**Kick-off: poultry-house inspection robot with a telescoping mast**

Small and medium poultry farms walk every cage row daily to check the air and the birds. They want a mobile robot with a telescoping mast to do the round: measure temperature, humidity, methane and carbon dioxide, and photograph birds at several heights. We build to order, one farm at a time, about 20 a year. Each robot must be serviceable on the farm with hand tools. It is a mid-priced product.

What it must do:
- Drive at 1 m/s and turn round in an 800 mm aisle. It may be at most 700 mm long and 550 mm wide.
- Start with its camera lenses no higher than 1.05 m and raise them by 500 mm. With the mast down it passes under 1.2 m.
- Carry 5 kg of the customer's instruments on the mast. Without them it weighs no more than 65 kg.
- Climb 1:10 ramps, hold on them when wet, and cross 8 mm thresholds.
- Run six hours at an average draw of 110 W, then back onto the farm's dock. The dock has two contacts, one above the other, 30 mm apart about a point 150 mm above the floor, at 29 V and up to 12 A.

People work in the same aisles. The robot must stop before it touches anyone ahead, have stop buttons, and leave no gap in the mast's motion that traps a finger (ISO 13854, 25 mm). A dead robot must be movable by hand.

The houses are damp, with ammonia, fine dust and feathers. The robot is wiped down, never hosed.

We are a sheet-metal and assembly workshop. There is no money for large mould tools, and the longest plastic print we can get is 380 mm.

---

**What the aisle and the ramp ask for**

I set myself 50 kg as a goal, but adding up the pieces gives about 57.6 kg. With 5 kg of instruments I work every load at 62.6 kg, or 614 N.

On 1:10 the slope pulls back with 61 N. Accelerating at 0.5 m/s² takes 31 N, and rolling drag at 3% takes 18 N. That is 110 N, or 4.1 N m at each of two 150 mm wheels.

The 800 mm aisle settles the layout. With driven wheels at one end, 205 mm from the middle, the far bumper's corners would swing on a 534 mm radius and need over a metre. So the axle sits in the middle and the robot steers by wheel speed difference. The bumper measures 628 x 484 mm with 134 mm corners, and sweeps a 688 mm circle.

A middle axle needs support at both ends, so four castors stand at ±205 and ±155 mm. With six contacts something must give. When the axle is at the foot of a 1:10 ramp, the front castors are 20 mm up and the body rises 10 mm at the axle, so rigid drive wheels would hang in the air. Sprung castors would cure that, but 1 mm of sink on one side of the 310 mm track moves a raised lens 4 to 5 mm. I keep the castors rigid and spring the drive wheels, with 18 mm of droop and 12 mm of bump.

**A drive that goes in from the side**

Each wheel has a bought 100 W, 3000 rpm motor with a 20:1 planetary gearbox, brake and encoder. It gives 0.318 N m x 20 x 0.9 = 5.7 N m; I count on 5.5 against the 4.1 needed. 150 rpm at the wheel is 1.18 m/s.

The gearbox shaft only turns a keyed stainless hub, which runs in two 6005 bearings in a milled 6061 carrier. At full bump the wheel carries about 200 N. Its tread is 37.5 mm from the inner bearing, and the bearings are 12 mm apart, so the outer one sees 200 x 37.5 / 12 = 625 N, about a tenth of its static rating.

The carrier slides on two ground stainless posts in plastic bushes. Two springs of 1.88 N/mm, squeezed from 96 to 63.5 mm, press down with 61 N each. With the weight of carrier and wheel, the tyre stands on the floor with 154 N. Posts, springs and drive are built on a 3 mm folded steel plate on the bench, and the unit enters the frame from the side on four M5 screws.

Once the bump stops touch, only 3 mm remains above the carrier's boss. With twice the robot's weight on the wheels, each of the four stop tubes takes (614 - 2 x 84) / 2 = 223 N. Rubber of 60 Shore A would give 28 mm, so the tubes are polyurethane of 95 Shore A, which by calculation gives 2.3 mm at 98 N/mm.

A welded steel pan round each wheel, a shield riding on the carrier and foam inside the side panel keep litter away from the electronics.

**Mast: bought, and in three stages**

At 20 a year I don't develop a lift. The question is how many stages. A single moving tube needs its 500 mm stroke, some 100 mm of overlap and a 24 mm end plate. From the top of the column plate at 379 mm, with the head's own height added, the lowered robot would be about 1217 mm tall and its lenses at 1088 mm. Both miss. A three-stage column, whose two moving stages travel 250 mm each, could be 467 mm long at its lower limit switch. That would leave 64 mm under the lowered mast and 25 mm under the elbow of its cable tube, which is safe for a finger but not for a fist or an arm. So the lower tube is 95 mm longer and the column 562 mm, which leaves 159 and 120 mm.

It is rated at 500 N. The head and upper tube (about 6 kg), the instruments and half the middle tube ask about 120 N. A 12 mm aluminium plate on top carries the head: the head's floor hangs from the plate's edges, and its cover rests on top. Four M5 threads in the plate, 30 x 116 mm apart, take the customer's instruments through the cover. They lie behind the camera box, where 240 mm of height is left under 1.2 m, and screws keep them shut until they are used.

**Getting a cable to a head that moves 500 mm**

An open chain or coiled lead would gather feathers and invite fingers. Instead a 30 x 40 mm aluminium tube hangs from the head and slides in a fixed printed sleeve with 0.3 mm of play a side. At the upper stop 85 mm is still inside, so no gap opens on the deck. The cable runs down the tube and hangs below the deck in a loop of 22 mm radius, which suits a 5 mm drag-chain cable rated for four diameters. A wheel spring leaves the tube no room to move out, so the column stands 2 mm left of the robot's middle. That puts 27 mm between sleeve and column. Screw holes may take 0.75 mm of it, a leaning print 0.5, and glides and paint 0.2, which leaves 25.55 where a finger needs 25. The tube's elbow stays 120 mm above the sleeve at its lowest.

**Frame and skin without large moulds**

The frame is welded S235: a 3 mm floor that dips to 22 mm above the ground between the wheels, square-tube uprights and angle rails. Laser, brake and saw make nearly all of it. It gets zinc flake under powder, and the machine screws are stainless.

The lower body has 112 mm corners and a deep scanner slot. Folded sheet can't make those shapes, and forming tools don't pay at this volume, so the shells are 3 mm PA12, sintered and painted. The front is 440 mm wide and the print limit is 380, so both front shells are split 156 mm left of centre, which leaves 376 mm, and are bonded on ribs. The rear is bonded at the middle. Above the deck the three large covers are plain boxes, folded from 1.5 mm 5052 with welded corners.

**Stopping, power and air**

A safety lidar looks out of the front slot over 240 degrees. From 1.18 m/s the two brakes give 2 x 0.25 x 20 / 0.075 = 133 N. The laden robot then stops in 0.46 m on the level, including 0.14 m of delay, and in an estimated 1.54 m down a wet 1:10. The lidar's stop field reaches 1.65 m ahead of the bumper. Backwards there is no lidar, so speed is held to 0.1 m/s and the rubber bumper does the work. A safety relay, independent of both computers, cuts drives and lift, and trips above 1.1 m/s.

The 25.6 V, 30 Ah battery holds 768 Wh, or 7.0 hours at 110 W. It lies low at the rear and balances the mast. The dock contacts are sunk to 1 mm proud of the shell, which leaves the bumper 21 mm of travel. In the head, four fans blow in through washable foam, so air leaks outward and dust doesn't enter by the gaps. Methane gets a laser sensor that resolves 1 ppm, because the usual infrared ones resolve about 100 and a poultry house seldom holds that much.

**Building it and getting back in**

The frame is welded and coated, then takes castors and drives. Cable well, deck and column follow. The head floor is lowered on with its tube, cable plug first, and the head is closed. Electronics tray, lidar, rear box and battery go in next, then bumpers and shells, and last the side panels. With the side panels off, drives and the power board's fuses are in reach and the electronics tray draws out to the left; with the rear shell off, the battery comes out backwards. Leads to the shells hang in loops, so each end shell comes right off before it is unplugged.

**Check against the brief**

- Size: met, 628 x 484 mm; turning circle 688 mm.
- Lens height and stroke: met, 1026 to 1526 mm, exactly 500 mm between the limit switches.
- Height lowered: met, 1155 mm.
- Mass: met by estimate as drawn, 57.6 kg against 65; my own 50 kg goal is missed. Side legs must fit into the 7.4 kg left, and the ramp and stopping sums be redone with their weight.
- Instruments, 5 kg: met, with about 120 N of the column's 500 N, and four threads in the top plate.
- Measuring and photographing: the sensors for all four values and the cameras are fitted, their accuracy is to be tested. Photographs from a raised mast must wait for the side legs.
- Speed: met, 1 m/s under the relay's limit of 1.1 m/s; the motors could do 1.18 m/s.
- Ramp: met for climbing when dry, with 110 N of the motors' 147, and for holding when wet. On a wet floor (friction 0.3) the tyres pass 92 N against 61, and still 70 N at the ramp's foot, where the springs are 10 mm longer. Climbing in the wet asks 61 + 18 = 79 N, and about 60 at the foot, where the rear castors are still on the level. The full 0.5 m/s² would add 31, so the controller must cut it to 0.1 on wet ramps.
- 8 mm threshold: missed when wet, otherwise to be tested. A front castor pair carrying about 150 N needs some 160 N of push. That is above the motors' rated 147 N, below their 240 N peak, and possible only on a dry floor, as wet tyres pass 92 N. May we lay 1:10 wedges, 80 mm long, there?
- Running time: met with a new battery, 7.0 h. Six hours take 660 Wh, so the pack must be replaced once it falls to 86% of its capacity.
- Dock: contact height and pitch met; plug (63 V, 16 A) and fuse (15 A) suit 29 V and 12 A, but the pack's charging limit must be confirmed; docking itself to be tested.
- Stopping for people ahead: to be tested. From the motors' full 1.18 m/s only 0.11 m would be spare by calculation on the wet ramp, so the safety relay trips above 1.1 m/s. The stop is then 62.6 x 1.1² / (2 x 31) + 0.13 = 1.35 m, and to stay within the field it still takes a wet friction of 0.28. That is close to the assumed 0.3, so a lower speed down wet ramps has to be set.
- Stop buttons: met, two.
- Finger gaps: not shown yet. 27 mm beside the column less an estimated 1.45 for paint and play is only 0.55 over the limit. The tolerances must be added up before release, the column moved if they take more, and the gap measured on the first robot. An arm has 120 mm even under the elbow.
- Moving a dead robot: a locking handle opens both brakes; the push needed is to be tested.
- Dust, damp and ammonia: to be tested. The head's foam, with 30 pores an inch, is too coarse for fine dust and needs a finer filter first.
- Farm service with hand tools: panels, battery, tray and drives come out on screws, but the hub bearings are pressed on, so a worn one means a spare hub with its bearings, which comes out behind the wheel on the seal cap's four screws. To be tried on the first robot.
- Price: not costed.

The main weakness is the narrow stance. With the castors trailing inward and carrying 300 N, those on the far side lift at about 300 x 0.136 / 1.5 = 27 N sideways at the raised head. The robot then leans on its springs and falls over at about 45 N, so nobody may lean on it. Side legs must come down whenever it stands; their reach, and how they spare feet and free a dead robot, has to be worked out. With the mast up, a full brake stop would also pitch the robot forward: 133 N x 0.46 m = 61 N m, against an estimated 60 that hold it. So the controller drives only while the lift is at its lower limit switch, where the stop asks about 133 x 0.38 = 51 N m, or 56 with the gearboxes' drag. That is too near an estimated 60 to release without a firm sum, and the mast must rise only on the legs.

The model you see next has neither the side legs nor a way over the wet threshold. Both hold up its release.

design.py (build123d, millimetres) builds the pieces and their assembly, and ends with product, the parts list, where each made piece names the folder of its shop programs. Its other words: bodies: what moves as one, the first standing still; joins: how the copies of a body hold; joints: a tree, each at 0 in the pose drawn; stops: copies that meet at the end of a range; couples: gears, screws, belts and cables; rolls: how it runs on the floor; springs: their two ends; cables: drawn only; order: each copy with the way it comes from, and how far; show: about six seconds of the product at work; along: threaded on before the wire is fixed; yearly: how many are made in a year; spec: the ratings, loads, sizes and flows of such a product; drives: what moves each axis; tools: tool points with their payload; unit: two parts of one bought reducer or screw. Part 1 of 5:

FILE: design.py
import collections
import functools
import math

from build123d import *


SIDES = (1, -1)  # left, right; or front, rear
CLEAR = {3: 3.4, 4: 4.5, 5: 5.5, 6: 6.6, 8: 9, 10: 10.5}  # clearance holes, ISO 273
PITCH = {3: 0.5, 4: 0.7, 5: 0.8, 6: 1, 8: 1.25, 10: 1.5}
TAP_DRILL = {3: 2.5, 4: 3.3, 5: 4.2, 6: 5, 8: 6.8}
SUNK_HEAD = 2.24  # head of ISO 10642, in diameters
TAPPING_PILOT, TAPPING_CLEAR, TAPPING_BOSS = 2.3, 3.2, 8  # for 2.9 mm screws in plastic
STOUT_PILOT, STOUT_CLEAR = 2.8, 4  # for 3.5 mm screws in plastic
CLINCH_HOLE, CLINCH_BODY = {3: 4.2, 4: 5.4}, {3: (6.3, 1.5), 4: (7.9, 2)}  # self-clinching nuts and standoffs
WELD_NUTS, WELD_HOLE = {5: (10, 3.3, 0.7), 6: (11, 4.25, 0.75)}, {5: 7, 6: 8}  # across flats, heights of body and centring collar; the collar's hole; DIN 929
WASHER_D, WASHER_BORE, WASHER_T = 12, 4.3, 1  # ISO 7093 M4
LEAD_IN, PRESS, SLIP = 0.5, 0.02, 0.03  # chamfer; interference; play a side at a register
EDGE_BREAK = 0.2  # brushed onto sheet that is too large for the tumbler

# Body shells
BODY_L, BODY_W, BODY_R = 584, 440, 112
BODY_LOW, BODY_TOP, BODY_EDGE = 63, 376, 10
WALL, RIM, SEAM_GAP = 3, 18, 0.6
SEAM_X = 92  # upright seams beside the side panels
SPLIT_Y = 156  # the front shells are too wide for the printer and are bonded here
SPLIT_RIB, SPLIT_RIB_W, SPLIT_RIB_LOW = 9, 8, 96
SLOT_LOW, SLOT_TOP, SLOT_EDGE, SLOT_LIP = 150, 218, 5, 8
SLOT_SIDE_X, SLOT_BACK_X, SLOT_BACK_Y = 105, 204, 55
RECESS_W, RECESS_H, RECESS_R, RECESS_Z, RECESS_EDGE = 184, 106, 28, 282, 3
RECESS_DEEP, RECESS_BACK_W, RECESS_BACK_H, RECESS_BACK_R = 42, 108, 56, 6
SCREEN_X, SCREEN_Z, SCREEN_TILT, SCREEN_W, SCREEN_H = 273, 261, 26, 96, 54
SCREEN_PLAY, SCREEN_FLANGE = 0.3, 5
SONAR_Y, SONAR_Z, SONAR_PITCH, SONAR_D, SONAR_DEEP, SONAR_SCREWS = 75, 350, 24, 16, 12, 50
REAR_SONAR_Z = 225
SPEAKER_X, SPEAKER_Z, SPEAKER_D, SPEAKER_HOLE = 124, 290, 50, 3.2
SPEAKER_RINGS = ((7.5, 6), (14.5, 10), (22, 12))  # radius, holes
POCKET_X, POCKET_Z, POCKET_W, POCKET_H, POCKET_R, POCKET_DEEP, POCKET_WALL = -133, 226, 58, 174, 12, 26, 2.5
POCKET_FLARE, POCKET_EDGE = 4, 8
ANTENNA_PITCH, ANTENNA_Z, ANTENNA_D, ANTENNA_L, ANTENNA_OFF, ANTENNA_KNUCKLE = 23, 290, 15, 144, 12, 36
RING_Z, RING_L, RING_H, RING_R, RING_RISE, RING_BAND, RING_WALL, RING_BLEND = 202, 168, 140, 64, 9, 23, 1.5, 5
CAP_PROUD, CAP_SCREW_X, LAMP_LEAD_Z = 3, 35, 235
LAMP_LOOP_X, LAMP_LOOP_OUT, LAMP_LOOP_IN = 70, 202, 180  # the lamp lead's loop behind each side panel
SCREW_X, PANEL_SCREW_X, END_SCREW_Y = 104, 80, 79
SCREW_LOW, SCREW_MID, SCREW_HIGH = 79, 241, 345
PANEL_RIB_X, PANEL_RIB_W, PANEL_RIB_H, PANEL_PEG_Y, PANEL_PEG_D, PANEL_PEG_HOLE = 84, 6, 15, 185, 5.4, 6
PANEL_SWING, GASKET_W, GASKET_T = 6, 9, 5  # degrees; foam, squeezed to 3
SHELL_TRAVEL = 205  # an end shell is clear of the frame when it is drawn off so far

# Bumper and skirts
BUMPER_LOW, BUMPER_H, BUMPER_OUT, BUMPER_END, BUMPER_EDGE = 40, 22, 22, 118, 8
BUMPER_RAIL_H, BUMPER_RAIL_END, BUMPER_SCREW_X, BUMPER_SCREW_Y, BUMPER_LEAD = 14, 126, 140, 45, 6
SKIRT_SCREW_X, SKIRT_SCREW_Z = 93, 51

# Welded frame
STEEL = 3
FLOOR_Z, BAY_Z, BAY_X, FLOOR_LEAD, KEY_HOLE = 70, 22, 81, 20, 16
FLOOR_TOP = FLOOR_Z + STEEL
BAND_INSET, BAND_TOP = 2 * WALL, 92
ARCH_X, ARCH_Y, ARCH_TOP, ARCH_T, ARCH_MOUTH = 86, 166, 216, 1.5, BODY_W / 2 - BAND_INSET
UPRIGHT, UPRIGHT_WALL, UPRIGHT_Y = 20, 1.5, 176
ANGLE, RAIL_L = 30, 414
RAIL_Y = UPRIGHT_Y - UPRIGHT / 2 - STEEL
STUD_D, STUD_L = 12, BODY_W / 2 - WALL - UPRIGHT_Y - UPRIGHT / 2
SEAT_L, SEAT_FLANGE = 150, 28
EYE_X, EYE_Y, EYE_Z, EYE_HOLE, EYE_R, EYE_T = 70, 205, 348, 10, 10.5, 5  # lifting lugs, for shackles with an 8 mm pin

# Deck
DECK_TOP, DECK_T, DECK_GAP, DECK_SCREW_X, DECK_SCREW_Y = 375, 2, 2, 195, 182
DECK_SEAL = 3  # foam, squeezed into the gap
FRAME_TOP = DECK_TOP - DECK_T
PLATE_T, PLATE_REAR = 4, -59
PLATE_TOP = DECK_TOP + PLATE_T

# Drive wheels and suspension
WHEEL_D, WHEEL_W, WHEEL_Y, TREAD = 150, 35, 175, 17
AXLE_Z = WHEEL_D / 2
CARRIER_Y, CARRIER_L, CARRIER_H, CARRIER_T, CARRIER_BOSS = 143, 124, 60, 22, 10
GEARBOX_D, GEARBOX_PILOT, GEARBOX_PILOT_H, GEARBOX_PCD, GEARBOX_SHAFT, GEARBOX_SHAFT_L = 60, 40, 3, 70, 14, 30
GEARBOX_L, GEARBOX_FLANGE, WHEEL_MOTOR_L, WHEEL_BRAKE_L, ENCODER_L, WHEEL_RATIO = 56, 8, 46, 20, 16, 20
RELEASE_ARM = 47  # from the motor's axis to the wire of the brake's release lever
PLANET_CARRIER_D, PLANET_CARRIER_T, ROTOR_SHAFT = 30, 12, 8
KEY, KEY_L, KEY_DEEP, KEY_RISE, KEY_AT = 5, 20, 3, 2.3, 17  # DIN 6885
BEARINGS = {"6005": (25, 47, 12, 32)}  # bore, outside, width, inner ring
HUB_SEAT, BEARING_PLAY, JOURNAL_FIT = 6, 0.2, 0.01  # the fit is a k5 seat
CARRIER_CORNER, BOSS_CORNER, RIM_CORNER = 3, 8, 2
SEAL_D, SEAL_OD, SEAL_W, SEAL_GRIP = 30, 42, 7, 0.15  # DIN 3760; the rubber is squeezed by the grip
SEAL_CAP_D, SEAL_CAP_T, SEAL_CAP_PILOT, SEAL_CAP_PCD = 76, 6, 2, 66
HUB_FLANGE_D, HUB_FLANGE_AT, HUB_FLANGE_T, HUB_PCD = 50, 39, 10, 39
RIM_WALL, RIM_WEB, RIM_RECESS, PLUG_HOLE, HUB_BORE, HUB_BORE_DEEP = 5, 6, 2, 20, 22, 16
POST_BAR, POST_D, POST_THREAD, POST_X, POST_Y = 12, 11.95, 15, 48, CARRIER_Y + CARRIER_T / 2
BUMP, DROOP = 12, 18  # the foot of a 1:10 ramp asks for 10 of droop
BUSH_BORE, BUSH_OD, BUSH_L, BUSH_FLANGE, BUSH_T = 12, 14, 12, 20, 1
SPRING_OD, SPRING_WIRE, SPRING_COILS, SPRING_FREE, SPRING_L = 24, 2.2, 10.5, 96, 63.5
SPRING_SEAT_T, SPRING_SEAT_BORE, SHIM_T = 1.5, 12.4, 1.5
STOP_D, STOP_WALL, STOP_LONG, STOP_SHORT = 17, 2.6, SPRING_L + SHIM_T - BUMP, 3
SPRING_Z = AXLE_Z + CARRIER_H / 2 + BUSH_T + SPRING_SEAT_T
POST_Z, BRIDGE_Z = AXLE_Z - CARRIER_H / 2 - BUSH_T - DROOP - STOP_SHORT, SPRING_Z + SPRING_L + SHIM_T
BRIDGE, BRIDGE_SCREW_X, BRIDGE_SCREW_Z = 25, 30, 15
DRIVE_PLATE_Y, DRIVE_PLATE_W, DRIVE_PLATE_TOP, DRIVE_FOOT_Y = ARCH_Y + ARCH_T, 164, 207, CARRIER_Y - 2
DRIVE_SCREW_X, DRIVE_SCREW_Z = 72, (45, 190)
SHIELD_T, SHIELD_W, SHIELD_LAP, BOSS_ROOM = 2, 68, 5, BUMP + 3
SHIELD_LOW = 12  # the tongue's height above the floor
CASTOR_X, CASTOR_Y, CASTOR_D, CASTOR_W, CASTOR_TRAIL, CASTOR_PIN = 205, 155, 50, 48, 19, 10  # as far out as they swivel clear of the band

# Column
COLUMN_X, COLUMN_Y, COLUMN_TOP = 85, 2, 1134  # off the middle, so that paint and play leave a finger 25 beside the sleeve
LOWER, MIDDLE, UPPER = 126, 135, 144
TUBE_WALL, TUBE_R, GROOVE_W, GROOVE_DEEP, GROOVE_PITCH = 3, 3, 3.5, 0.8, 44
MIDDLE_Z, UPPER_Z = 630.5, 738  # mouths of the stages
DOWN, UP, OVERRUN = 92.5, 161.5, 2  # travel of each stage to its stops; the limit switches act just before
TOP_PLATE_T, END_PLATE_T, CAP_T, GLIDE_L, GLIDE_PLAY = 12, 24, 6, 20, 0.1
UPPER_TOP = COLUMN_TOP - TOP_PLATE_T
MIDDLE_TOP = UPPER_TOP - END_PLATE_T - DOWN
LOWER_TOP = MIDDLE_TOP - CAP_T - DOWN
COLUMN_BOLT, COLUMN_THREAD, COLUMN_PILOT, COLUMN_PILOT_L = 45, 20, 30, 14  # four M8 at each end, and the socket under the foot
HANGER_SCREW, COVER_SCREW_X, COVER_SCREW_Y = 22, (118, 142), 30
INSTRUMENT_SCREW_X, INSTRUMENT_SCREW_Y = (25, 55), 58  # for the customer's instruments, behind the camera hood

# Head
SHEET, THICK_SHEET = 1.5, 2
HEAD_X, HEAD_L, HEAD_W, HEAD_LOW, HEAD_CHAMFER = 84, 280, 290, 1033, 20
HEAD_TOP, HEAD_FRONT, HEAD_REAR = COLUMN_TOP + SHEET, HEAD_X + HEAD_L / 2, HEAD_X - HEAD_L / 2
HEAD_FLOOR = HEAD_LOW + THICK_SHEET
GRILLE_Z, GRILLE_X, GRILLE_Y, GRILLE_WEB = 1079, 70, 92, 4
GRILLE_RINGS = ((7, 13), (18.5, 26))
MODULE_W, MODULE_H, MODULE_DEEP, DISPLAY_W, DISPLAY_H, DISPLAY_Z = 83, 90, 32, 58, 36, 1092
MODULE_SEAM, MODULE_BUTTON = 8, (-27, 16)
WALL_INSET, HEAD_WALL_H = SHEET + 0.5, 15
FILTER_T, FILTER_W, FILTER_LIP, DRAWER_WALL, DRAWER_PLAY, DRAWER_PLATE = 6, 54, 1.4, 2.2, 0.3, 2.5
HOUSING_W, HOUSING_FRONT, SLOT_FRONT, HOUSING_BACK, HOUSING_SCREW, THUMB_SCREW_AT = 64, 6.5, 8, 23, (26, 22), 28  # depths behind the tray's wall
FAN, FAN_T, FAN_PITCH, FAN_BORE = 50, 10, 40, 47
HANGER_W, HANGER_FOOT, MODULE_SCREW_Y = 70, 18, 30
CAMERA_X, CAMERA_L, CAMERA_W, CAMERA_H, CAMERA_CHAMFER = 143, 92, 242, 111, 15
CAMERA_TOP = HEAD_TOP + CAMERA_H
WINDOW_H, WINDOW_Z, LENS_Y, LENS_HOLE, WINDOW_T, TAPE_T = 48, 1207, 80, 11, 1, 0.5
GLASS_D, GLASS_PLAY = 15, 0.2
CAMERA_BRACKET_W, CAMERA_BRACKET_H, CAMERA_BRACKET_REAR, CAMERA_DEEP, CAMERA_SIDE, CAMERA_SCREW = 210, 92, 38, 26, 38, 14
CAMERA_SEAT = CAMERA_X + CAMERA_L / 2 - 2 * SHEET - CAMERA_DEEP
VISION_Z, VISION_SIZE, ANTENNA_LEAD = 1188, (62, 76, 22), (-8, HEAD_TOP + 13)
ANTENNA_LOOP_Y, ANTENNA_LOOP_Z = -100, HEAD_TOP + 38  # the antenna lead's loop behind the camera bracket
HOOD_L, HOOD_H, HOOD_CHAMFER, HOOD_SCREW_Y, HOOD_SCREW_Z = 22, 90, 8, 70, 1160
HOOD_WALL, VENT_Z, VENT_FILTER_W, VENT_FILTER_H, VENT_FRAME, VENT_LEDGE, VENT_SQUEEZED = 2.5, 1196, 132, 44, 5, 4, 4.4
BALL_D, BALL_Z, BALL_SCREW_R = 100, 1286, 23

# Spine: its upper part slides in its lower part as the mast moves, which leaves a small step at the sleeve's mouth
SPINE_X, SPINE_Y, SPINE_L, SPINE_W, SPINE_WALL = 55, -119.5, 30, 40, 1.5
SPINE_TOP, SPINE_BEND, SPINE_INNER_BEND, SPIGOT = HEAD_LOW - 3, 42, 12, 20
ELBOW_LOW, SHOE_TOP, SHOE_H = 980, 281, 6
ELBOW_SCREW_X, ELBOW_CABLE_X, ELBOW_SCREW_Y = (-44, 14), -22, -112
SLEEVE_L, SLEEVE_W, SLEEVE_WALL, SLEEVE_LAND, SLEEVE_PLAY, NOSE_BEND, NOSE_RELIEF = 35, 45, 2, 20, 0.3, 32, 0.8
ARM_GAP = 120  # ISO 13854: from the sleeve to the elbow at its lowest
SLEEVE_TOP = SPINE_TOP - SPINE_L - SPINE_INNER_BEND - 2 * DOWN - ARM_GAP
DUCT_H, DUCT_REAR, DUCT_CABLE_X, DUCT_SCREW_X, DUCT_SCREW_Y = 30, -69, -14, (-46, 26), 14
SPINE_CABLE, RELIEF_HOLE, RELIEF_FLATS, LOOP_R, LOOP_Z = 5, 10, 9, 22, 146.5  # strain relief bush and hanging loop
WELL_PLAY, WELL_WALL, WELL_LUG, WELL_LOW, WELL_OPEN, WELL_ROOF = 1, 2, 5, 28, BRIDGE_Z + STEEL + 1.5, 318
LOOP_BELLY, WELL_LIP_R = 11, 1.5  # room for the loop to swell inboard, away from the spring, and the round of the edge that it runs over
HATCH_LOW, HATCH_LAP, HATCH_NOTCH, HATCH_BOSS, HATCH_SCREW_X, HATCH_SCREW_Z = 248, 4, 13, 8, 45, (262, 302)

# Rear box
BOX_X, BOX_L, BOX_W, BOX_H, BOX_CHAMFER = -150, 180, 348, 145, 20
BOX_SCREW_X, BOX_SCREW_Z, NOTCH_H = 60, 385, 45
BOX_SEAL_W, BOX_SEAL_T, BOX_SEAL_SQUEEZED, NOTCH_SEAL_T, NOTCH_SEAL_LAP, NOTCH_SEAL_GRIP = 4, 2, 1.3, 6, 7, 2.5  # foam
BOX_Z = DECK_TOP + BOX_SEAL_SQUEEZED
BOX_TRAY_L, BOX_TRAY_H, BOX_TRAY_SCREW_X, BOX_TRAY_SCREW_Y, BOX_TRAY_PLAY = 166, 20, 72, 140, 0.2  # the play takes the cover's powder
BOX_TRAY_Y = BOX_W / 2 - SHEET - BOX_TRAY_PLAY
DIN_X, DIN_L, DIN_SCREW_Y, TERMINAL_PITCH = -132, 320, 153, 7
RELAY_Y, CONTACTOR_Y, CONVERTER_Y, LIFT_DRIVER_Y, HEAD_FUSE_Y, RAIL_STEP, TERMINAL_X = -111.5, (-54, -8), 33, 75, 111, 48, 37
GROMMET_X, GROMMET_Y, GROMMET_HOLE = -195, (-28, 55, -140), 30
LEAD_HOLE, CABLE_HOLE, ROOF_LEAD_Y = 10, 16, 88
BUTTON_Z, STOP_Y, START_Y = 462, -117.5, -68

# Electrics in the base
BATTERY_X, BATTERY_L, BATTERY_W, BATTERY_H, BATTERY_PLUG = -182, 160, 230, 170, (-34, -10, 14)
STRAP_X, STRAP_W, STRAP_SCREW_Y, BATTERY_TRAY_W, BATTERY_LIP = -145, 60, 137, 120, 16
BATTERY_PAD_T, BATTERY_PAD_SQUEEZED = 4, 2.8
STRAP_H = THICK_SHEET + BATTERY_H + BATTERY_PAD_SQUEEZED + STEEL
TRAY_L, TRAY_W, TRAY_LIP, TRAY_SCREW_X, TRAY_SCREW_Y = 156, 423, 10, 22, 206.5
TRAY_TOP = ARCH_TOP + THICK_SHEET
COMPUTER_AT, COMPUTER_SIZE = (15, 8), (100, 96, 44)  # each row of sockets has 40 or more before it for the plugs
CONTROLLER_AT, CONTROLLER_SIZE = (-31, -108), (56, 80, 24)
DRIVER_AT, DRIVER_SIZE, DRIVER_SCREW_Y = (147, 0), (92, 128, 34), 50
EAR, EAR_T = 12, 2
BOARD_T, BOARD_POST = 1.6, 8
POWER_BOARD_AT, POWER_BOARD_L, POWER_BOARD_W = (0, 118), 132, 84
SENSOR_BOARD_AT, SENSOR_BOARD_L, SENSOR_BOARD_W = (50, 104), 124, 52
BOARD_HOLE, BOARD_HOLE_IN, BOARD_CORNER = 3.2, 4.5, 3
POWER_PLUGS = {"battery": (-46, 28), "drives": (-20, 28), "lift": (2, 28), "logic": (22, 28), "charge": (43, 28), "sense": (46, -33)}
FUSE_V, FUSE_PEG = 9, 2.4
FUSES = {name: (u + 2, FUSE_V) for name, (u, _) in POWER_PLUGS.items() if name != "sense"}
SENSOR_PLUGS = {"spine": (-44, -16), "vision": (-26, -16), "carbon dioxide": (-8, -16), "climate": (10, -16), "methane": (-50, 2), **{f"fan {k + 1}": (-46 + 12 * k, 18) for k in range(4)}}
CO2_AT, CO2_SIZE = (85, -100), (34, 24, 14)
METHANE_AT, METHANE_SIZE = (-34, 46), (34, 56, 22)
LIDAR_X, LIDAR_Z, LIDAR_BASE, LIDAR_BASE_H, LIDAR_CORNER, LIDAR_D, LIDAR_H, LIDAR_SCREW = 238, 118, 66, 36, 5, 62, 56, 24
LIDAR_FOOT_Y, LIDAR_LEAD_Z, LIDAR_SOCKET_Y, LIDAR_SOCKET_D, LIDAR_SOCKET_L = 56, 136, 14, 16, 13
LIDAR_SEAL, LIDAR_SEAL_TOP, LIDAR_GAP = 10, 152, 7  # foam, squeezed into the gap round the lidar
CHARGE_Z, CHARGE_W, CHARGE_H, CHARGE_T, CHARGE_SUNK = 150, 110, 64, 6, 8
CONTACT_L, CONTACT_W, CONTACT_T, CONTACT_PITCH, CONTACT_SCREW, CONTACT_SUNK = 90, 14, 6, 30, 32, 3
CONTACT_SLEEVE, CONTACT_HOLE = 8, 8.3
ISOLATOR_Y, ISOLATOR_Z, ISOLATOR_SUNK, ISOLATOR_KNOB, KNOB_WELL, KNOB_WELL_R = 48, 326, 32, 26, 70, 7
SWITCH_W, SWITCH_LOW, SWITCH_FLANGE, SWITCH_TAB, SWITCH_GASKET_T, SWITCH_GASKET_SQUEEZED = 224, 286, 20, 36, 3, 2
ISOLATOR_PLATE, ISOLATOR_PLATE_T, ISOLATOR_BODY, ISOLATOR_DEEP, ISOLATOR_SCREW, ISOLATOR_HOLE = 64, 6, 58, 48, 24, 12
PANEL_HOLE = 22.3  # IEC 60947-5-1

# M8 and M12 connectors, IEC 61076-2
Socket = collections.namedtuple("Socket", "flange face thread pitch tail deep hole nut nut_h")
Plug = collections.namedtuple("Plug", "reach ring ring_l body length")
SOCKETS = {8: Socket(13, 3, 10, 0.75, 12, 7, 10.2, 12, 2.5), 12: Socket(20, 4, 16, 1.5, 15, 9, 16.2, 19, 3)}
PLUGS = {8: Plug(6.5, 10, 4.5, 12.5, 36.5), 12: Plug(8.5, 20, 5.5, 19, 46.5)}

CIRCLIPS = {25: (23.9, 1.2, 3)}  # groove, thickness, width; DIN 471
CIRCLIP_LUGS = {25: (4.4, 2, 4.2)}  # height, hole, gap

LOW = (Align.CENTER, Align.CENTER, Align.MIN)
HIGH = (Align.CENTER, Align.CENTER, Align.MAX)


# ---------------------------------------------------------------- features that many pieces share


def facing(way, at=(0, 0, 0)):
    """A plane at a point, whose z points the given way; on upright faces its y points up."""
    normal = {"+x": (1, 0, 0), "-x": (-1, 0, 0), "+y": (0, 1, 0), "-y": (0, -1, 0), "+z": (0, 0, 1), "-z": (0, 0, -1)}[way]
    return Plane(at, x_dir=(-normal[1], normal[0], 0) if way[1] != "z" else (1, 0, 0), z_dir=normal)


def outward(side):
    return "+y" if side > 0 else "-y"


def corners(x, y):
    return [(a * x, b * y) for a in SIDES for b in SIDES]


ALONG_X, ALONG_Y = (lambda off: [(s * off, 0) for s in SIDES]), (lambda off: [(0, s * off) for s in SIDES])


def circle_of(pcd, count=4, start=45):
    return [(pcd / 2 * math.cos(math.radians(start + k * 360 / count)), pcd / 2 * math.sin(math.radians(start + k * 360 / count))) for k in range(count)]


def holes(plane, spots, d, depth):
    """Holes that go from a face into the piece."""
    with BuildPart(mode=Mode.PRIVATE) as drills:
        with Locations(plane), Locations(*spots):
            Cylinder(d / 2, depth, align=HIGH)
    return drills.part


def drilled(plane, spots, d, depth):
    """Blind holes that end in the drill's point."""
    with BuildPart(mode=Mode.PRIVATE) as drills:
        with Locations(plane), Locations(*[(u, v, -depth) for u, v in spots]):
            Cylinder(d / 2, depth, align=LOW)
            Cone(0, d / 2, 0.3 * d, align=HIGH)
    return drills.part


def tapped(plane, spots, size, depth):
    """Blind threads, drilled three pitches deeper."""
    return holes(plane, spots, size, depth) + drilled(plane, spots, TAP_DRILL[size], depth + 3 * PITCH[size])


def sunk(plane, spots, size, depth):
    """Countersunk clearance holes for ISO 10642."""
    with BuildPart(mode=Mode.PRIVATE) as drills:
        with Locations(plane), Locations(*spots):
            Cylinder(CLEAR[size] / 2, depth, align=HIGH)
            Cone(0, SUNK_HEAD * size / 2, SUNK_HEAD * size / 2, align=HIGH)
    return drills.part


def turned(profile):
    """A round body about z, from its half section of (radius, z) corners."""
    with BuildPart(mode=Mode.PRIVATE) as body:
        with BuildSketch(Plane.XZ):
            Polygon(*profile, align=None)
        revolve(axis=Axis.Z)
    return body.part


def bent(path, t, radius=None):
    """The section of a bent sheet of thickness t about a middle line, with the inside radius at each bend."""
    radius, points = radius or t, [Vector(*p) for p in path]
    ways = [(b - a).normalized() for a, b in zip(points, points[1:])]
    across = [Vector(-w.Y, w.X) for w in ways]
    mitres = [across[0], *((a + b) / (1 + a.dot(b)) for a, b in zip(across, across[1:])), across[-1]]
    left, right = ([p + m * s * t / 2 for p, m in zip(points, mitres)] for s in SIDES)
    with BuildSketch(mode=Mode.PRIVATE) as section:
        Polygon(*right, *left[::-1], align=None)
        for k in range(1, len(points) - 1):
            inside, outside = (left[k], right[k]) if ways[k - 1].cross(ways[k]).Z > 0 else (right[k], left[k])
            fillet(section.vertices().sort_by_distance(outside)[0], radius + t)
            fillet(section.vertices().sort_by_distance(inside)[0], radius)
    return section.sketch


def bend_zone(plane, centre, start, angle, span):
    """A bend in cover sheet, about a centre in the plane, between two distances along the plane's normal."""
    with BuildPart(mode=Mode.PRIVATE) as zone:
        with BuildSketch(plane.offset(span[0])), Locations(centre):
            Circle(2 * SHEET)
            Circle(SHEET, mode=Mode.SUBTRACT)
            Polygon((0, 0), *[Vector(4 * SHEET, 0).rotate(Axis.Z, a) for a in (start, start + angle / 2, start + angle)], align=None, mode=Mode.INTERSECT)
        extrude(amount=span[1] - span[0])
    return zone.part


def folded_cover(length, width, height, bevel, flat_front=False):
    """A box cover folded from one blank. Each wall but a flat front hangs from the top by a 45 degree facet."""
    # The corner seams are welded and ground before coating, but drawn open
    back = 2 * SHEET * math.tan(math.pi / 8)  # from the corner of a 45 degree bend to its tangent
    seam, lean = 0.3, SHEET * math.sqrt(0.5)
    top = lambda half: half - bevel - back
    at_top, at_facet, at_wall = (lambda half: top(half) - seam), (lambda half: top(half) + lean - seam), (lambda half: half - 2 * SHEET + lean - seam)
    front = length / 2 - 2 * SHEET if flat_front else top(length / 2)
    with BuildPart(mode=Mode.PRIVATE) as cover:
        with BuildSketch(Plane.XY.offset(height)), Locations((-top(length / 2), 0)):
            Rectangle(top(length / 2) + front, 2 * top(width / 2), align=(Align.MIN, Align.CENTER))
        extrude(amount=-SHEET)
        for way in ("+y", "-y", "-x") + (() if flat_front else ("+x",)):
            out, along = facing(way).z_dir, -facing(way).x_dir
            half, other = (width / 2, length / 2) if way[1] == "y" else (length / 2, width / 2)
            square = [flat_front and s * along.X > 0.5 for s in (-1, 1)]
            span = lambda reach, blunt: [s * (blunt if cut else reach) for s, cut in zip((-1, 1), square)]
            butt = other - SHEET - seam / 2
            section = Plane((0, 0, 0), x_dir=out, z_dir=along)
            upper, lower = span(at_facet(other), front - seam), span(at_wall(other), front - seam)
            add(bend_zone(section, (top(half), height - 2 * SHEET), 45, 45, span(at_top(other), front - seam)))
            slope = Plane(out * (half - bevel) + Vector(0, 0, height), x_dir=along, z_dir=out + Vector(0, 0, 1))
            run = bevel * math.sqrt(2) - back
            with BuildSketch(slope):
                Polygon((upper[0], back), (upper[1], back), (lower[1], run), (lower[0], run), align=None)
            extrude(amount=-SHEET)
            add(bend_zone(section, (half - 2 * SHEET, height - bevel - back), 0, 45, lower))
            ends = span(other if way[1] == "y" else butt, butt)
            with BuildSketch(section.offset(ends[0])), Locations((half, 0)):
                Rectangle(SHEET, height - bevel - back, align=(Align.MAX, Align.MIN))
            extrude(amount=ends[1] - ends[0])
        if flat_front:
            add(bend_zone(Plane.XZ, (front, height - 2 * SHEET), 0, 90, (-at_top(width / 2), at_top(width / 2))))
            with BuildSketch(facing("+x", (length / 2, 0, 0))):
                half = [(width / 2, 0), (width / 2, height - bevel), (width / 2 - bevel + 2 * SHEET, height - 2 * SHEET)]
                Polygon(*half, *[(-u, v) for u, v in half[::-1]], align=None)
            extrude(amount=-SHEET)
    return cover.part


def brushed(folded):
    """A folded cover with its cut edges broken: all round the outside of walls and facets, and inside at the rim and the corners. Round holes are covered, and stay square."""
    room = folded.bounding_box()
    on_outline = lambda p: min(room.max.X - abs(p.X), room.max.Y - abs(p.Y), p.Z) < 0.01
    with BuildPart(mode=Mode.PRIVATE) as cover:
        add(folded)
        bends = cover.faces().filter_by(GeomType.CYLINDER).filter_by(lambda f: math.isclose(f.radius, 2 * SHEET)).edges()
        chamfer([e for e in cover.edges() if on_outline(e.center()) and e.length > 2 * SHEET and not e.is_closed and e not in bends], EDGE_BREAK)
        facets = cover.faces().filter_by(GeomType.PLANE).filter_by(lambda f: math.isclose(f.normal_at().Z, math.sqrt(0.5)) and f.bounding_box().size.Z > 2 * SHEET)
        chamfer([e for e in facets.edges() if e.bounding_box().size.Z > SHEET and e.center().X < room.max.X - SHEET / 2], EDGE_BREAK)
    return cover.part


def plan(inset):
    """The body's outline from above, moved in by inset."""
    with BuildSketch(mode=Mode.PRIVATE) as outline:
        RectangleRounded(BODY_L - 2 * inset, BODY_W - 2 * inset, BODY_R - inset)
    return outline.sketch


def zone(x=(-400, 400), y=(-400, 400), z=(0, 1400)):
    """A box between limits, to cut a piece from a larger body."""
    return Solid.make_box(x[1] - x[0], y[1] - y[0], z[1] - z[0], Plane((x[0], y[0], z[0])))


# ---------------------------------------------------------------- body shells

SCREEN_PLANE = Plane((SCREEN_X, 0, SCREEN_Z), x_dir=(0, 1, 0), z_dir=(math.cos(math.radians(SCREEN_TILT)), 0, math.sin(math.radians(SCREEN_TILT))))
FRONT = facing("+x", (BODY_L / 2, 0, 0))
REAR = facing("-x", (-BODY_L / 2, 0, 0))
ISOLATOR_SEAT, ISOLATOR_SCREWS = facing("-x", (ISOLATOR_SUNK - BODY_L / 2, ISOLATOR_Y, ISOLATOR_Z)), corners(ISOLATOR_SCREW, ISOLATOR_SCREW)
HANDLE_SEAT = facing("-x", (ISOLATOR_SUNK - BODY_L / 2, -ISOLATOR_Y, ISOLATOR_Z))
CHARGE_SEAT, CONTACT_SCREWS = facing("-x", (CHARGE_SUNK - BODY_L / 2, 0, CHARGE_Z)), corners(CONTACT_SCREW, CONTACT_PITCH / 2)


def flank(side, x=0, z=0, inset=0):
    return facing(outward(side), (x, side * (BODY_W / 2 - inset), z))


def slot_room(grow):
    """The lidar's slot, with a V-shaped back that frees a fan of 240 degrees."""
    slant = (SLOT_BACK_X - SLOT_SIDE_X) / (BODY_W / 2 - SLOT_BACK_Y)
    shift, beyond = grow * math.hypot(1, slant), 10
    half = [(SLOT_BACK_X - grow, SLOT_BACK_Y - (shift - grow) / slant), (SLOT_SIDE_X - shift - beyond * slant, BODY_W / 2 + beyond), (BODY_L, BODY_W / 2 + beyond)]
    with BuildPart(mode=Mode.PRIVATE) as room:
        with BuildSketch(Plane.XY.offset(SLOT_LOW - grow)):
            Polygon(*half[::-1], *[(x, -y) for x, y in half], align=None)
        extrude(amount=SLOT_TOP - SLOT_LOW + 2 * grow)
    return room.part


def recess_room(grow):
    """The scoop above the slot, whose back is the screen's tilted face."""
    sill = RECESS_Z - RECESS_H / 2
    with BuildPart(mode=Mode.PRIVATE) as room:
        with BuildSketch(FRONT), Locations((0, RECESS_Z)):
            RectangleRounded(RECESS_W + 2 * grow, RECESS_H + 2 * grow, RECESS_R + grow)
        with BuildSketch(FRONT.offset(-RECESS_DEEP)), Locations((0, sill + RECESS_BACK_H / 2)):
            RectangleRounded(RECESS_BACK_W + 2 * grow, RECESS_BACK_H + 2 * grow, RECESS_BACK_R + grow)
        loft(ruled=True)
        split(bisect_by=SCREEN_PLANE.offset(-grow))
    return room.part


@functools.cache
def skin(inset):
    """The body's outer shape; with an inset, the room inside a wall of that thickness."""
    with BuildPart(mode=Mode.PRIVATE) as body:
        with BuildSketch(Plane.XY.offset(BODY_LOW - inset)):
            add(plan(inset))
        extrude(amount=BODY_TOP - BODY_LOW)
        fillet(body.edges().group_by(Axis.Z)[-1], BODY_EDGE - inset)
        add(slot_room(inset), mode=Mode.SUBTRACT)
        if not inset:
            lips = [e for e in body.edges() if e.center().X > SLOT_SIDE_X and min(abs(e.center().Z - z) for z in (SLOT_LOW, SLOT_TOP)) < 0.01]
            ends = body.edges().filter_by(Axis.Z).filter_by_position(Axis.X, SLOT_SIDE_X - 1, SLOT_SIDE_X + 1)
            fillet([e for e in (*lips, *ends) if e.center().X > SLOT_BACK_X + 1 or abs(e.center().Y) > BODY_W / 2 - 1], SLOT_EDGE)
        add(recess_room(inset), mode=Mode.SUBTRACT)
        if not inset:
            brow = body.faces().filter_by(Plane.YZ).group_by(Axis.X)[-1].sort_by(Axis.Z)[-1]
            fillet(brow.inner_wires()[0].edges(), RECESS_EDGE)
    return body.part


@functools.cache
def casing():
    """The whole thin-walled body, open below, with a rim round the deck."""
    with BuildPart(mode=Mode.PRIVATE) as shell:
        add(skin(0))
        add(skin(WALL), mode=Mode.SUBTRACT)
        with BuildSketch(Plane.XY.offset(BODY_TOP)):
            add(plan(RIM))
        extrude(amount=-WALL, mode=Mode.SUBTRACT)
    return shell.part


def split_rib(x, y, z):
    """A flange inside the wall, on which two prints are bonded."""
    with BuildPart(mode=Mode.PRIVATE) as rib:
        with BuildSketch(Plane.XY.offset(z[0])):
            add(plan(WALL / 2))
            add(plan(SPLIT_RIB), mode=Mode.SUBTRACT)
        extrude(amount=z[1] - z[0])
        add(zone(x, (y - SPLIT_RIB_W, y + SPLIT_RIB_W)), mode=Mode.INTERSECT)
    return rib.part


def end_pads(plane):
    """Pads that bear on the frame's band at the two low screws of an end."""
    spots = [(s * END_SCREW_Y, SCREW_LOW) for s in SIDES]
    return holes(plane.offset(-1), spots, 16, BAND_INSET - 1), holes(plane, spots, CLEAR[4], BAND_INSET)


def flank_holes(x, heights):
    return [holes(flank(s, x), [(0, z) for z in heights], CLEAR[4], WALL) for s in SIDES]


def sonar_mounts(plane, z):
    """The bosses for the two sonars of an end, and the holes for their cans and screws."""
    cans, screws = ([(a * SONAR_Y + b * pitch / 2, z) for a, b in corners(1, 1)] for pitch in (SONAR_PITCH, SONAR_SCREWS))
    return holes(plane.offset(-1), screws, TAPPING_BOSS, SONAR_DEEP - 1), [holes(plane, cans, SONAR_D + 0.6, WALL), holes(plane.offset(-WALL), screws, TAPPING_PILOT, SONAR_DEEP - WALL)]


def lidar_notch():
    half = LIDAR_BASE / 2 + LIDAR_GAP
    with BuildPart(mode=Mode.PRIVATE) as notch:
        add(zone((SLOT_BACK_X - 8, LIDAR_X + half), (-half, half), (SLOT_LOW - 10, SLOT_TOP - 4)))
        fillet(notch.edges().filter_by(Axis.Z).group_by(Axis.X)[-1], LIDAR_CORNER + LIDAR_GAP)
        add(zone((SLOT_BACK_X - 8, SLOT_BACK_X + 9), (3 - SLOT_BACK_Y, SLOT_BACK_Y - 3), (SLOT_LOW - 10, SLOT_LOW + SLOT_LIP)))
    return notch.part


@functools.cache
def front_shell():
    with BuildPart(mode=Mode.PRIVATE) as shell:
        add(casing())
        add(zone((SEAM_X + SEAM_GAP / 2, 400), z=(SLOT_LOW + SLOT_LIP + SEAM_GAP, 400)), mode=Mode.INTERSECT)
        add(split_rib((0, 400), SPLIT_Y, (SLOT_TOP + 2, BODY_TOP - BODY_EDGE)))
        add(lidar_notch(), mode=Mode.SUBTRACT)
        with BuildSketch(SCREEN_PLANE):
            Rectangle(SCREEN_W + 2 * SCREEN_PLAY, SCREEN_H + 2 * SCREEN_PLAY)
        extrude(amount=-WALL, mode=Mode.SUBTRACT)
        bosses, sonar_holes = sonar_mounts(FRONT, SONAR_Z)
        add(bosses)
        add(sonar_holes, mode=Mode.SUBTRACT)
        grille = flank(-1, SPEAKER_X, SPEAKER_Z)
        with BuildSketch(grille.offset(-WALL)):  # seat of the speaker
            Circle(SPEAKER_D / 2 + 2.3)
            Circle(SPEAKER_D / 2 + 0.3, mode=Mode.SUBTRACT)
        extrude(amount=-3)
        add(holes(grille, [(0, 0), *(p for r, n in SPEAKER_RINGS for p in circle_of(2 * r, n, 0))], SPEAKER_HOLE, WALL), mode=Mode.SUBTRACT)
        add(flank_holes(SCREW_X, (SCREW_MID, SCREW_HIGH)), mode=Mode.SUBTRACT)
    return shell.part


@functools.cache
def chin_shell():
    pads, pad_holes = end_pads(FRONT)
    with BuildPart(mode=Mode.PRIVATE) as shell:
        add(casing())
        add(zone((SEAM_X + SEAM_GAP / 2, 400), z=(0, SLOT_LOW + SLOT_LIP)), mode=Mode.INTERSECT)
        add(split_rib((0, 400), SPLIT_Y, (SPLIT_RIB_LOW, SLOT_LOW - 2)))
        add(pads)
        add([pad_holes, lidar_notch(), *flank_holes(SCREW_X, (SCREW_LOW,))], mode=Mode.SUBTRACT)
    return shell.part


def make_front_shell():
    with BuildPart() as shell:
        add(front_shell())
        add(zone(y=(-400, SPLIT_Y)), mode=Mode.INTERSECT)
    return shell.part


def make_front_corner():
    with BuildPart() as shell:
        add(front_shell())
        add(zone(y=(SPLIT_Y, 400)), mode=Mode.INTERSECT)
    return shell.part


def make_chin_shell():
    with BuildPart() as shell:
        add(chin_shell())
        add(zone(y=(-400, SPLIT_Y)), mode=Mode.INTERSECT)
    return shell.part


def make_chin_corner():
    with BuildPart() as shell:
        add(chin_shell())
        add(zone(y=(SPLIT_Y, 400)), mode=Mode.INTERSECT)
    return shell.part


def knob_well(grow):
    with BuildSketch(mode=Mode.PRIVATE) as outline:
        RectangleRounded(KNOB_WELL + 2 * grow, KNOB_WELL + 2 * grow, KNOB_WELL_R + grow)
    return outline.sketch


def rear_half(side):
    pads, pad_holes = end_pads(REAR)
    mouth = flank(side, POCKET_X, POCKET_Z)
    with BuildPart(mode=Mode.PRIVATE) as shell:
        add(casing())
        add(split_rib((-400, 0), 0, (SPLIT_RIB_LOW, BODY_TOP - BODY_EDGE)))
        add(pads)
        with BuildSketch(mouth):  # the antenna pocket's mouth flares outward
            RectangleRounded(POCKET_W + 2 * POCKET_FLARE, POCKET_H + 2 * POCKET_FLARE, POCKET_R + POCKET_FLARE)
        with BuildSketch(mouth.offset(-WALL)):
            RectangleRounded(POCKET_W, POCKET_H, POCKET_R)
        loft(mode=Mode.SUBTRACT)
        fillet(shell.faces().filter_by(Plane.XZ).sort_by(Axis.Y)[-1 if side > 0 else 0].inner_wires()[0].edges(), POCKET_EDGE)
        add([pad_holes, *flank_holes(-SCREW_X, (SCREW_LOW, SCREW_HIGH))], mode=Mode.SUBTRACT)
        bosses, sonar_holes = sonar_mounts(REAR, REAR_SONAR_Z)
        add(bosses)
        add(sonar_holes, mode=Mode.SUBTRACT)
        # Wells sink the docking contacts, the isolator and the brake handle, so that the bumper has its whole travel.
        # The last two stay on the frame, and their wells are open collars that end on its gaskets
        for mode, wall in ((Mode.ADD, WALL), (Mode.SUBTRACT, 0)):
            with BuildSketch(CHARGE_SEAT.offset(-wall)):
                RectangleRounded(CHARGE_W + 2 + 2 * wall, CHARGE_H + 2 + 2 * wall, 9 + wall)
            extrude(amount=CHARGE_SUNK + wall, mode=mode)
            with BuildSketch(*[seat.offset(SWITCH_GASKET_SQUEEZED) for seat in (ISOLATOR_SEAT, HANDLE_SEAT)]):
                add(knob_well(wall))
            extrude(amount=ISOLATOR_SUNK - SWITCH_GASKET_SQUEEZED, mode=mode)
        add(holes(CHARGE_SEAT, CONTACT_SCREWS, CONTACT_HOLE, WALL), mode=Mode.SUBTRACT)
        add(zone((-400, -SEAM_X - SEAM_GAP / 2), sorted((0, side * 400))), mode=Mode.INTERSECT)
    return shell.part


def make_left_rear_shell():
    with BuildPart() as shell:
        add(rear_half(1))
    return shell.part


def make_right_rear_shell():
    with BuildPart() as shell:
        add(rear_half(-1))
    return shell.part


def make_side_panel():
    """Drawn for the left side. Its ribs stand on the wheel arch and their pointed pegs stick in the top rail, so it stays when its screws are out.
    Its foot is then swung out, and it comes down and away."""
    root, edge, tip, top = BODY_W / 2 - WALL + 0.5, BODY_W / 2 - WALL - PANEL_RIB_H, PANEL_PEG_Y - PANEL_PEG_D, FRAME_TOP - STEEL - 1
    heel, notch, r = ARCH_MOUTH - 3, ARCH_TOP + GASKET_W / 2, PANEL_PEG_D / 2
    with BuildPart() as panel:
        add(casing())
        add(zone((SEAM_GAP / 2 - SEAM_X, SEAM_X - SEAM_GAP / 2), (0, 400)), mode=Mode.INTERSECT)
        with BuildSketch(*[Plane.YZ.offset(s * PANEL_RIB_X) for s in SIDES]):
            Polygon((heel, ARCH_TOP), (heel, notch), (root, notch), (root, top), (tip, top), (tip, top - 8), (edge, top - 30), (edge, ARCH_TOP), align=None)
        extrude(amount=PANEL_RIB_W / 2, both=True)
        with Locations(*[(s * PANEL_RIB_X, PANEL_PEG_Y, top) for s in SIDES]):
            add(turned([(0, 0), (r, 0), (r, 2), (1, 3.7), (0, 3.7)]))
        for grow, proud in ((RING_BLEND, 0), (1, RING_WALL)):  # the panel blends up to the light ring's foot
            with BuildSketch(flank(1, 0, RING_Z, -proud)):
                add(ring_outline(-grow))
        loft()
        with BuildSketch(flank(1, 0, RING_Z)):
            add(ring_outline(-0.3))
        extrude(amount=RING_WALL, mode=Mode.SUBTRACT)
        add(holes(flank(1), [(s * PANEL_SCREW_X, SCREW_LOW) for s in SIDES], CLEAR[4], WALL), mode=Mode.SUBTRACT)
        add(holes(flank(1), [(s * CAP_SCREW_X, RING_Z) for s in SIDES], TAPPING_CLEAR, WALL), mode=Mode.SUBTRACT)
        add(holes(flank(1), [(0, LAMP_LEAD_Z)], 8, WALL), mode=Mode.SUBTRACT)  # lamp lead
    return panel.part


def make_panel_gasket():
    """Closed-cell foam inside a side panel, which the wheel arch's edge presses into."""
    x, top = ARCH_X - ARCH_T / 2, ARCH_TOP - ARCH_T / 2
    with BuildPart() as gasket:
        with BuildSketch(), Locations((0, BAND_TOP + 1)):
            for mode, grow in ((Mode.ADD, GASKET_W / 2), (Mode.SUBTRACT, -GASKET_W / 2)):
                Rectangle(2 * (x + grow), top + grow - BAND_TOP - 1, align=(Align.CENTER, Align.MIN), mode=mode)
        extrude(amount=GASKET_T)
    return gasket.part


def ring_outline(inset):
    with BuildSketch(mode=Mode.PRIVATE) as outline:
        RectangleRounded(RING_L - 2 * inset, RING_H - 2 * inset, RING_R - inset)
    return outline.sketch


def make_light_ring():
    """A translucent cone that the cap presses onto the side panel."""
    with BuildPart() as ring:
        extrude(ring_outline(0), amount=RING_WALL)
        for mode, sections in ((Mode.ADD, ((0, RING_WALL), (RING_BAND, RING_RISE))), (Mode.SUBTRACT, ((3, 0), (RING_BAND + 2, RING_RISE - RING_WALL)))):
            for inset, z in sections:
                with BuildSketch(Plane.XY.offset(z)):
                    add(ring_outline(inset))
            loft(mode=mode)
        extrude(ring_outline(RING_BAND + 4), amount=RING_RISE, mode=Mode.SUBTRACT)
    return ring.part


def make_ring_cap():
    spots = [(s * CAP_SCREW_X, 0) for s in SIDES]
    with BuildPart() as cap:
        with BuildSketch(Plane.XY.offset(RING_RISE)):
            add(ring_outline(RING_BAND))
        extrude(amount=CAP_PROUD)
        fillet(cap.edges().group_by(Axis.Z)[-1], CAP_PROUD - 1)
        with BuildSketch(Plane.XY.offset(RING_RISE)):  # spigot in the ring
            add(ring_outline(RING_BAND + 4.3))
            add(ring_outline(RING_BAND + 6.3), mode=Mode.SUBTRACT)
        extrude(amount=-2)
        add(holes(Plane.XY.offset(RING_RISE), spots, TAPPING_BOSS, RING_RISE))
        add(holes(Plane.XY.offset(RING_RISE), spots, TAPPING_PILOT, RING_RISE), mode=Mode.SUBTRACT)
    return cap.part


def make_antenna_pocket():
    """A dark cup, bonded behind the mouth in the rear shell; z = 0 is the shell's inside."""
    deep = POCKET_DEEP - WALL
    with BuildPart() as cup:
        with BuildSketch():
            RectangleRounded(POCKET_W + 2 * POCKET_WALL, POCKET_H + 2 * POCKET_WALL, POCKET_R + POCKET_WALL)
        extrude(amount=-deep - POCKET_WALL)
        with BuildSketch():
            RectangleRounded(POCKET_W + 11, POCKET_H + 16, POCKET_R + 5)
        extrude(amount=-2)
        with BuildSketch():
            RectangleRounded(POCKET_W, POCKET_H, POCKET_R)
        extrude(amount=-deep, mode=Mode.SUBTRACT)
        add(holes(Plane.XY.offset(-deep), [(s * ANTENNA_PITCH / 2, ANTENNA_Z - POCKET_Z) for s in SIDES], CLEAR[6], POCKET_WALL), mode=Mode.SUBTRACT)
    return cup.part


def make_charge_block():
    """Insulates the two docking contacts on the rear."""
    with BuildPart() as block:
        with BuildSketch():
            RectangleRounded(CHARGE_W, CHARGE_H, 8)
        extrude(amount=CHARGE_T)
        chamfer(block.edges().group_by(Axis.Z)[-1], 2)
        with BuildSketch(Plane.XY.offset(CHARGE_T)), GridLocations(0, CONTACT_PITCH, 1, 2):
            SlotOverall(CONTACT_L + 0.6, CONTACT_W + 0.6)
        extrude(amount=-CONTACT_SUNK, mode=Mode.SUBTRACT)
        add(holes(Plane.XY.offset(CHARGE_T), CONTACT_SCREWS, CONTACT_HOLE, CHARGE_T), mode=Mode.SUBTRACT)
    return block.part


def make_charge_contact():
    with BuildPart() as contact:
        with BuildSketch():
            SlotOverall(CONTACT_L, CONTACT_W)
            with GridLocations(2 * CONTACT_SCREW, 0, 2, 1):
                Circle(4 / 2, mode=Mode.SUBTRACT)
        extrude(amount=CONTACT_T)
    return contact.part


def hoop(inset, end, low, height):
    """A flat bar bent round one end of the body; its outer face lies at the inset."""
    x, y = BODY_L / 2 - inset - STEEL / 2, BODY_W / 2 - inset - STEEL / 2
    with BuildPart(mode=Mode.PRIVATE) as bar:
        with BuildSketch(Plane.XY.offset(low)):
            add(bent([(end, -y), (x, -y), (x, y), (end, y)], STEEL, BODY_R - inset - STEEL))
        extrude(amount=height)
    return bar.part


def bumper_screws(inset):
    """The faces and spots of the four screws of a bumper rail."""
    z = BUMPER_LOW + BUMPER_H / 2
    return [(FRONT.offset(-inset), [(s * BUMPER_SCREW_Y, z) for s in SIDES]), *((flank(s, BUMPER_SCREW_X, z, inset), [(0, 0)]) for s in SIDES)]


def make_bumper_rail():
    with BuildPart() as rail:
        add(hoop(BAND_INSET - STEEL, BUMPER_RAIL_END, BUMPER_LOW + (BUMPER_H - BUMPER_RAIL_H) / 2, BUMPER_RAIL_H))
        for face, spots in bumper_screws(BAND_INSET - STEEL):
            add(sunk(face, spots, 3, STEEL), mode=Mode.SUBTRACT)
        add(holes(FRONT, [(0, BUMPER_LOW + BUMPER_H / 2)], BUMPER_LEAD, BAND_INSET), mode=Mode.SUBTRACT)
    return rail.part


def make_bumper_edge():
    """A rubber safety edge with its switching strip inside, supplied bent and sealed."""
    with BuildPart() as edge:
        with BuildSketch(Plane.XY.offset(BUMPER_LOW)):
            add(plan(-BUMPER_OUT))
        extrude(amount=BUMPER_H)
        fillet(edge.edges().group_by(Axis.Z)[-1], BUMPER_EDGE)
        fillet(edge.edges().group_by(Axis.Z)[0], BUMPER_EDGE / 2)
        with BuildSketch():
            add(plan(BAND_INSET))
        extrude(amount=BODY_TOP, mode=Mode.SUBTRACT)
        add(hoop(BAND_INSET - STEEL, BUMPER_END, BUMPER_LOW + (BUMPER_H - BUMPER_RAIL_H) / 2, BUMPER_RAIL_H), mode=Mode.SUBTRACT)
        add(zone((BUMPER_END, 400)), mode=Mode.INTERSECT)
    return edge.part

def make_skirt():
    """Closes the band beside a drive wheel; the drive module slides out when it and the side panel are off."""
    with BuildPart() as skirt:
        with BuildSketch():
            with Locations((0, (BUMPER_LOW + BAND_TOP) / 2)):
                RectangleRounded(2 * BUMPER_END - 2, BAND_TOP - BUMPER_LOW, 2)
            with Locations(*[(s * x, z) for s in SIDES for x, z in ((SKIRT_SCREW_X, SKIRT_SCREW_Z), (SCREW_X, SCREW_LOW))]):
                Circle(CLEAR[4] / 2, mode=Mode.SUBTRACT)
            with Locations(*[(s * PANEL_SCREW_X, SCREW_LOW) for s in SIDES]):
                Circle(4 / 2, mode=Mode.SUBTRACT)
        extrude(amount=STEEL)
    return skirt.part


# ---------------------------------------------------------------- covers above the deck


def folded_rear_box():
    with BuildPart(mode=Mode.PRIVATE) as box:
        add(folded_cover(BOX_L, BOX_W, BOX_H, BOX_CHAMFER))
        with BuildSketch(facing("+x", (BOX_L / 2, SPINE_Y, 0))):
            Rectangle(SLEEVE_W + 2, 2 * NOTCH_H)
        extrude(amount=-SHEET, mode=Mode.SUBTRACT)
        for side in SIDES:
            add(holes(facing(outward(side), (0, side * BOX_W / 2, BOX_SCREW_Z - BOX_Z)), [(s * BOX_SCREW_X, 0) for s in SIDES], CLEAR[3], SHEET), mode=Mode.SUBTRACT)
        add(holes(facing("-x", (-BOX_L / 2, 0, BUTTON_Z - BOX_Z)), [(-STOP_Y, 0), (-START_Y, 0)], PANEL_HOLE, SHEET), mode=Mode.SUBTRACT)
        add(holes(facing("+y", (0, BOX_W / 2, BUTTON_Z - BOX_Z)), [(0, 0)], PANEL_HOLE, SHEET), mode=Mode.SUBTRACT)
    return box.part


def make_rear_box():
    with BuildPart() as box:
        add(brushed(folded_rear_box()))
    return box.part


def make_box_seal():
    """A strip on the deck, which the rear box's edge presses into."""
    with BuildPart() as seal:
        with BuildSketch():
            Rectangle(BOX_L + 2, BOX_W + 2)
            Rectangle(BOX_L + 2 - 2 * BOX_SEAL_W, BOX_W + 2 - 2 * BOX_SEAL_W, mode=Mode.SUBTRACT)
        extrude(amount=BOX_SEAL_T)
    return seal.part


def make_notch_seal():
    """Closed-cell foam behind the rear box's notch, which grips the duct's top and sides."""
    with BuildPart() as seal:
        with BuildSketch() as flat:
            Rectangle(SLEEVE_W + 2 * NOTCH_SEAL_LAP, NOTCH_H + NOTCH_SEAL_LAP, align=(Align.CENTER, Align.MIN))
            Rectangle(SLEEVE_W - 2 * NOTCH_SEAL_GRIP, 2 * (PLATE_TOP + DUCT_H - NOTCH_SEAL_GRIP - BOX_Z), mode=Mode.SUBTRACT)
            chamfer(flat.vertices().sort_by_distance((0, 0, 0))[:2], NOTCH_SEAL_GRIP)
        extrude(amount=NOTCH_SEAL_T)
    return seal.part


def grille_faces(inset):
    """The six air openings of the head, about the head's middle: front pair, then fore and aft on each side. The left ones are."""
    z = GRILLE_Z - HEAD_LOW
    return [*(facing("+x", (HEAD_L / 2 - inset, s * GRILLE_Y, z)) for s in SIDES),
            *(facing(outward(s), (e * GRILLE_X, s * (HEAD_W / 2 - inset), z)) for e in SIDES for s in SIDES)]


def roof_holes(x):
    """Four screws above the column and a cable hole beside it, for a piece whose middle lies at x."""
    with BuildSketch(mode=Mode.PRIVATE) as pattern:
        with Locations(*[(u - x, COLUMN_Y + s * COVER_SCREW_Y) for u in COVER_SCREW_X for s in SIDES]):
            Circle(CLEAR[5] / 2)
        with Locations((CAMERA_X - x, ROOF_LEAD_Y)):
            Circle(CABLE_HOLE / 2)
    return pattern.sketch


def folded_head_cover():
    with BuildPart(mode=Mode.PRIVATE) as cover:
        add(folded_cover(HEAD_L, HEAD_W, HEAD_TOP - HEAD_LOW, HEAD_CHAMFER, flat_front=True))
        with BuildSketch(*grille_faces(0)):
            for inner, outer in GRILLE_RINGS[::-1]:
                Circle(outer)
                Circle(inner, mode=Mode.SUBTRACT)
            Rectangle(2 * FAN, GRILLE_WEB, mode=Mode.SUBTRACT)
            Rectangle(GRILLE_WEB, 2 * FAN, mode=Mode.SUBTRACT)
        extrude(amount=-SHEET, mode=Mode.SUBTRACT)
        with BuildSketch(facing("+x", (HEAD_L / 2, 0, 0))):
            Rectangle(MODULE_W + 2, 2 * MODULE_H + 2)
        extrude(amount=-SHEET, mode=Mode.SUBTRACT)
        with BuildSketch(Plane.XY.offset(HEAD_TOP - HEAD_LOW)):
            add(roof_holes(HEAD_X))
            with Locations(*[(COLUMN_X - HEAD_X + u, COLUMN_Y + v) for u, v in INSTRUMENT_SCREWS]):
                Circle(CLEAR[5] / 2)
        extrude(amount=-SHEET, mode=Mode.SUBTRACT)
    return cover.part


def make_head_cover():
    with BuildPart() as cover:
        add(brushed(folded_head_cover()))
    return cover.part


def folded_camera_box():
    with BuildPart(mode=Mode.PRIVATE) as box:
        add(folded_cover(CAMERA_L, CAMERA_W, CAMERA_H, CAMERA_CHAMFER))
        add(holes(facing("+x", (CAMERA_L / 2, 0, WINDOW_Z - HEAD_TOP)), [(s * LENS_Y, 0) for s in SIDES], LENS_HOLE, SHEET), mode=Mode.SUBTRACT)
        back = facing("-x", (-CAMERA_L / 2, 0, -HEAD_TOP))
        add(holes(back, [(s * HOOD_SCREW_Y, HOOD_SCREW_Z) for s in SIDES], CLEAR[4], SHEET), mode=Mode.SUBTRACT)
        with BuildSketch(back), Locations((0, VENT_Z)), GridLocations(14, 0, 9, 1):  # vents under the hood
            SlotOverall(32, 6, rotation=90)
        extrude(amount=-SHEET, mode=Mode.SUBTRACT)
        add(holes(Plane.XY.offset(CAMERA_H), circle_of(2 * BALL_SCREW_R, 3, 90), TAPPING_CLEAR, SHEET), mode=Mode.SUBTRACT)
        add(holes(Plane.XY.offset(CAMERA_H), [(0, 0)], 12.5, SHEET), mode=Mode.SUBTRACT)
    return box.part


def make_camera_box():
    with BuildPart() as box:
        add(brushed(folded_camera_box()))
    return box.part


def window_outline(hole):
    with BuildSketch(mode=Mode.PRIVATE) as outline:
        Rectangle(CAMERA_W, WINDOW_H)
        with GridLocations(2 * LENS_Y, 0, 2, 1):
            Circle(hole / 2, mode=Mode.SUBTRACT)
    return outline.sketch


def make_camera_window():
    """A clear glass lies flush in each of its holes, so the whole face wipes clean."""
    with BuildPart() as window:
        extrude(window_outline(GLASS_D + 2 * GLASS_PLAY), amount=WINDOW_T)
    return window.part


def make_window_tape():
    """Adhesive foam, which lets the window grow with heat, and seals the rim of each glass to the box."""
    with BuildPart() as tape:
        extrude(window_outline(LENS_HOLE), amount=TAPE_T)
    return tape.part


def make_screen_tape():
    """Adhesive foam between the screen's flange and the shell."""
    with BuildPart() as tape:
        with BuildSketch():
            Rectangle(SCREEN_W + 2 * SCREEN_FLANGE, SCREEN_H + 2 * SCREEN_FLANGE)
            Rectangle(SCREEN_W + 2 * SCREEN_PLAY, SCREEN_H + 2 * SCREEN_PLAY, mode=Mode.SUBTRACT)
        extrude(amount=TAPE_T)
    return tape.part
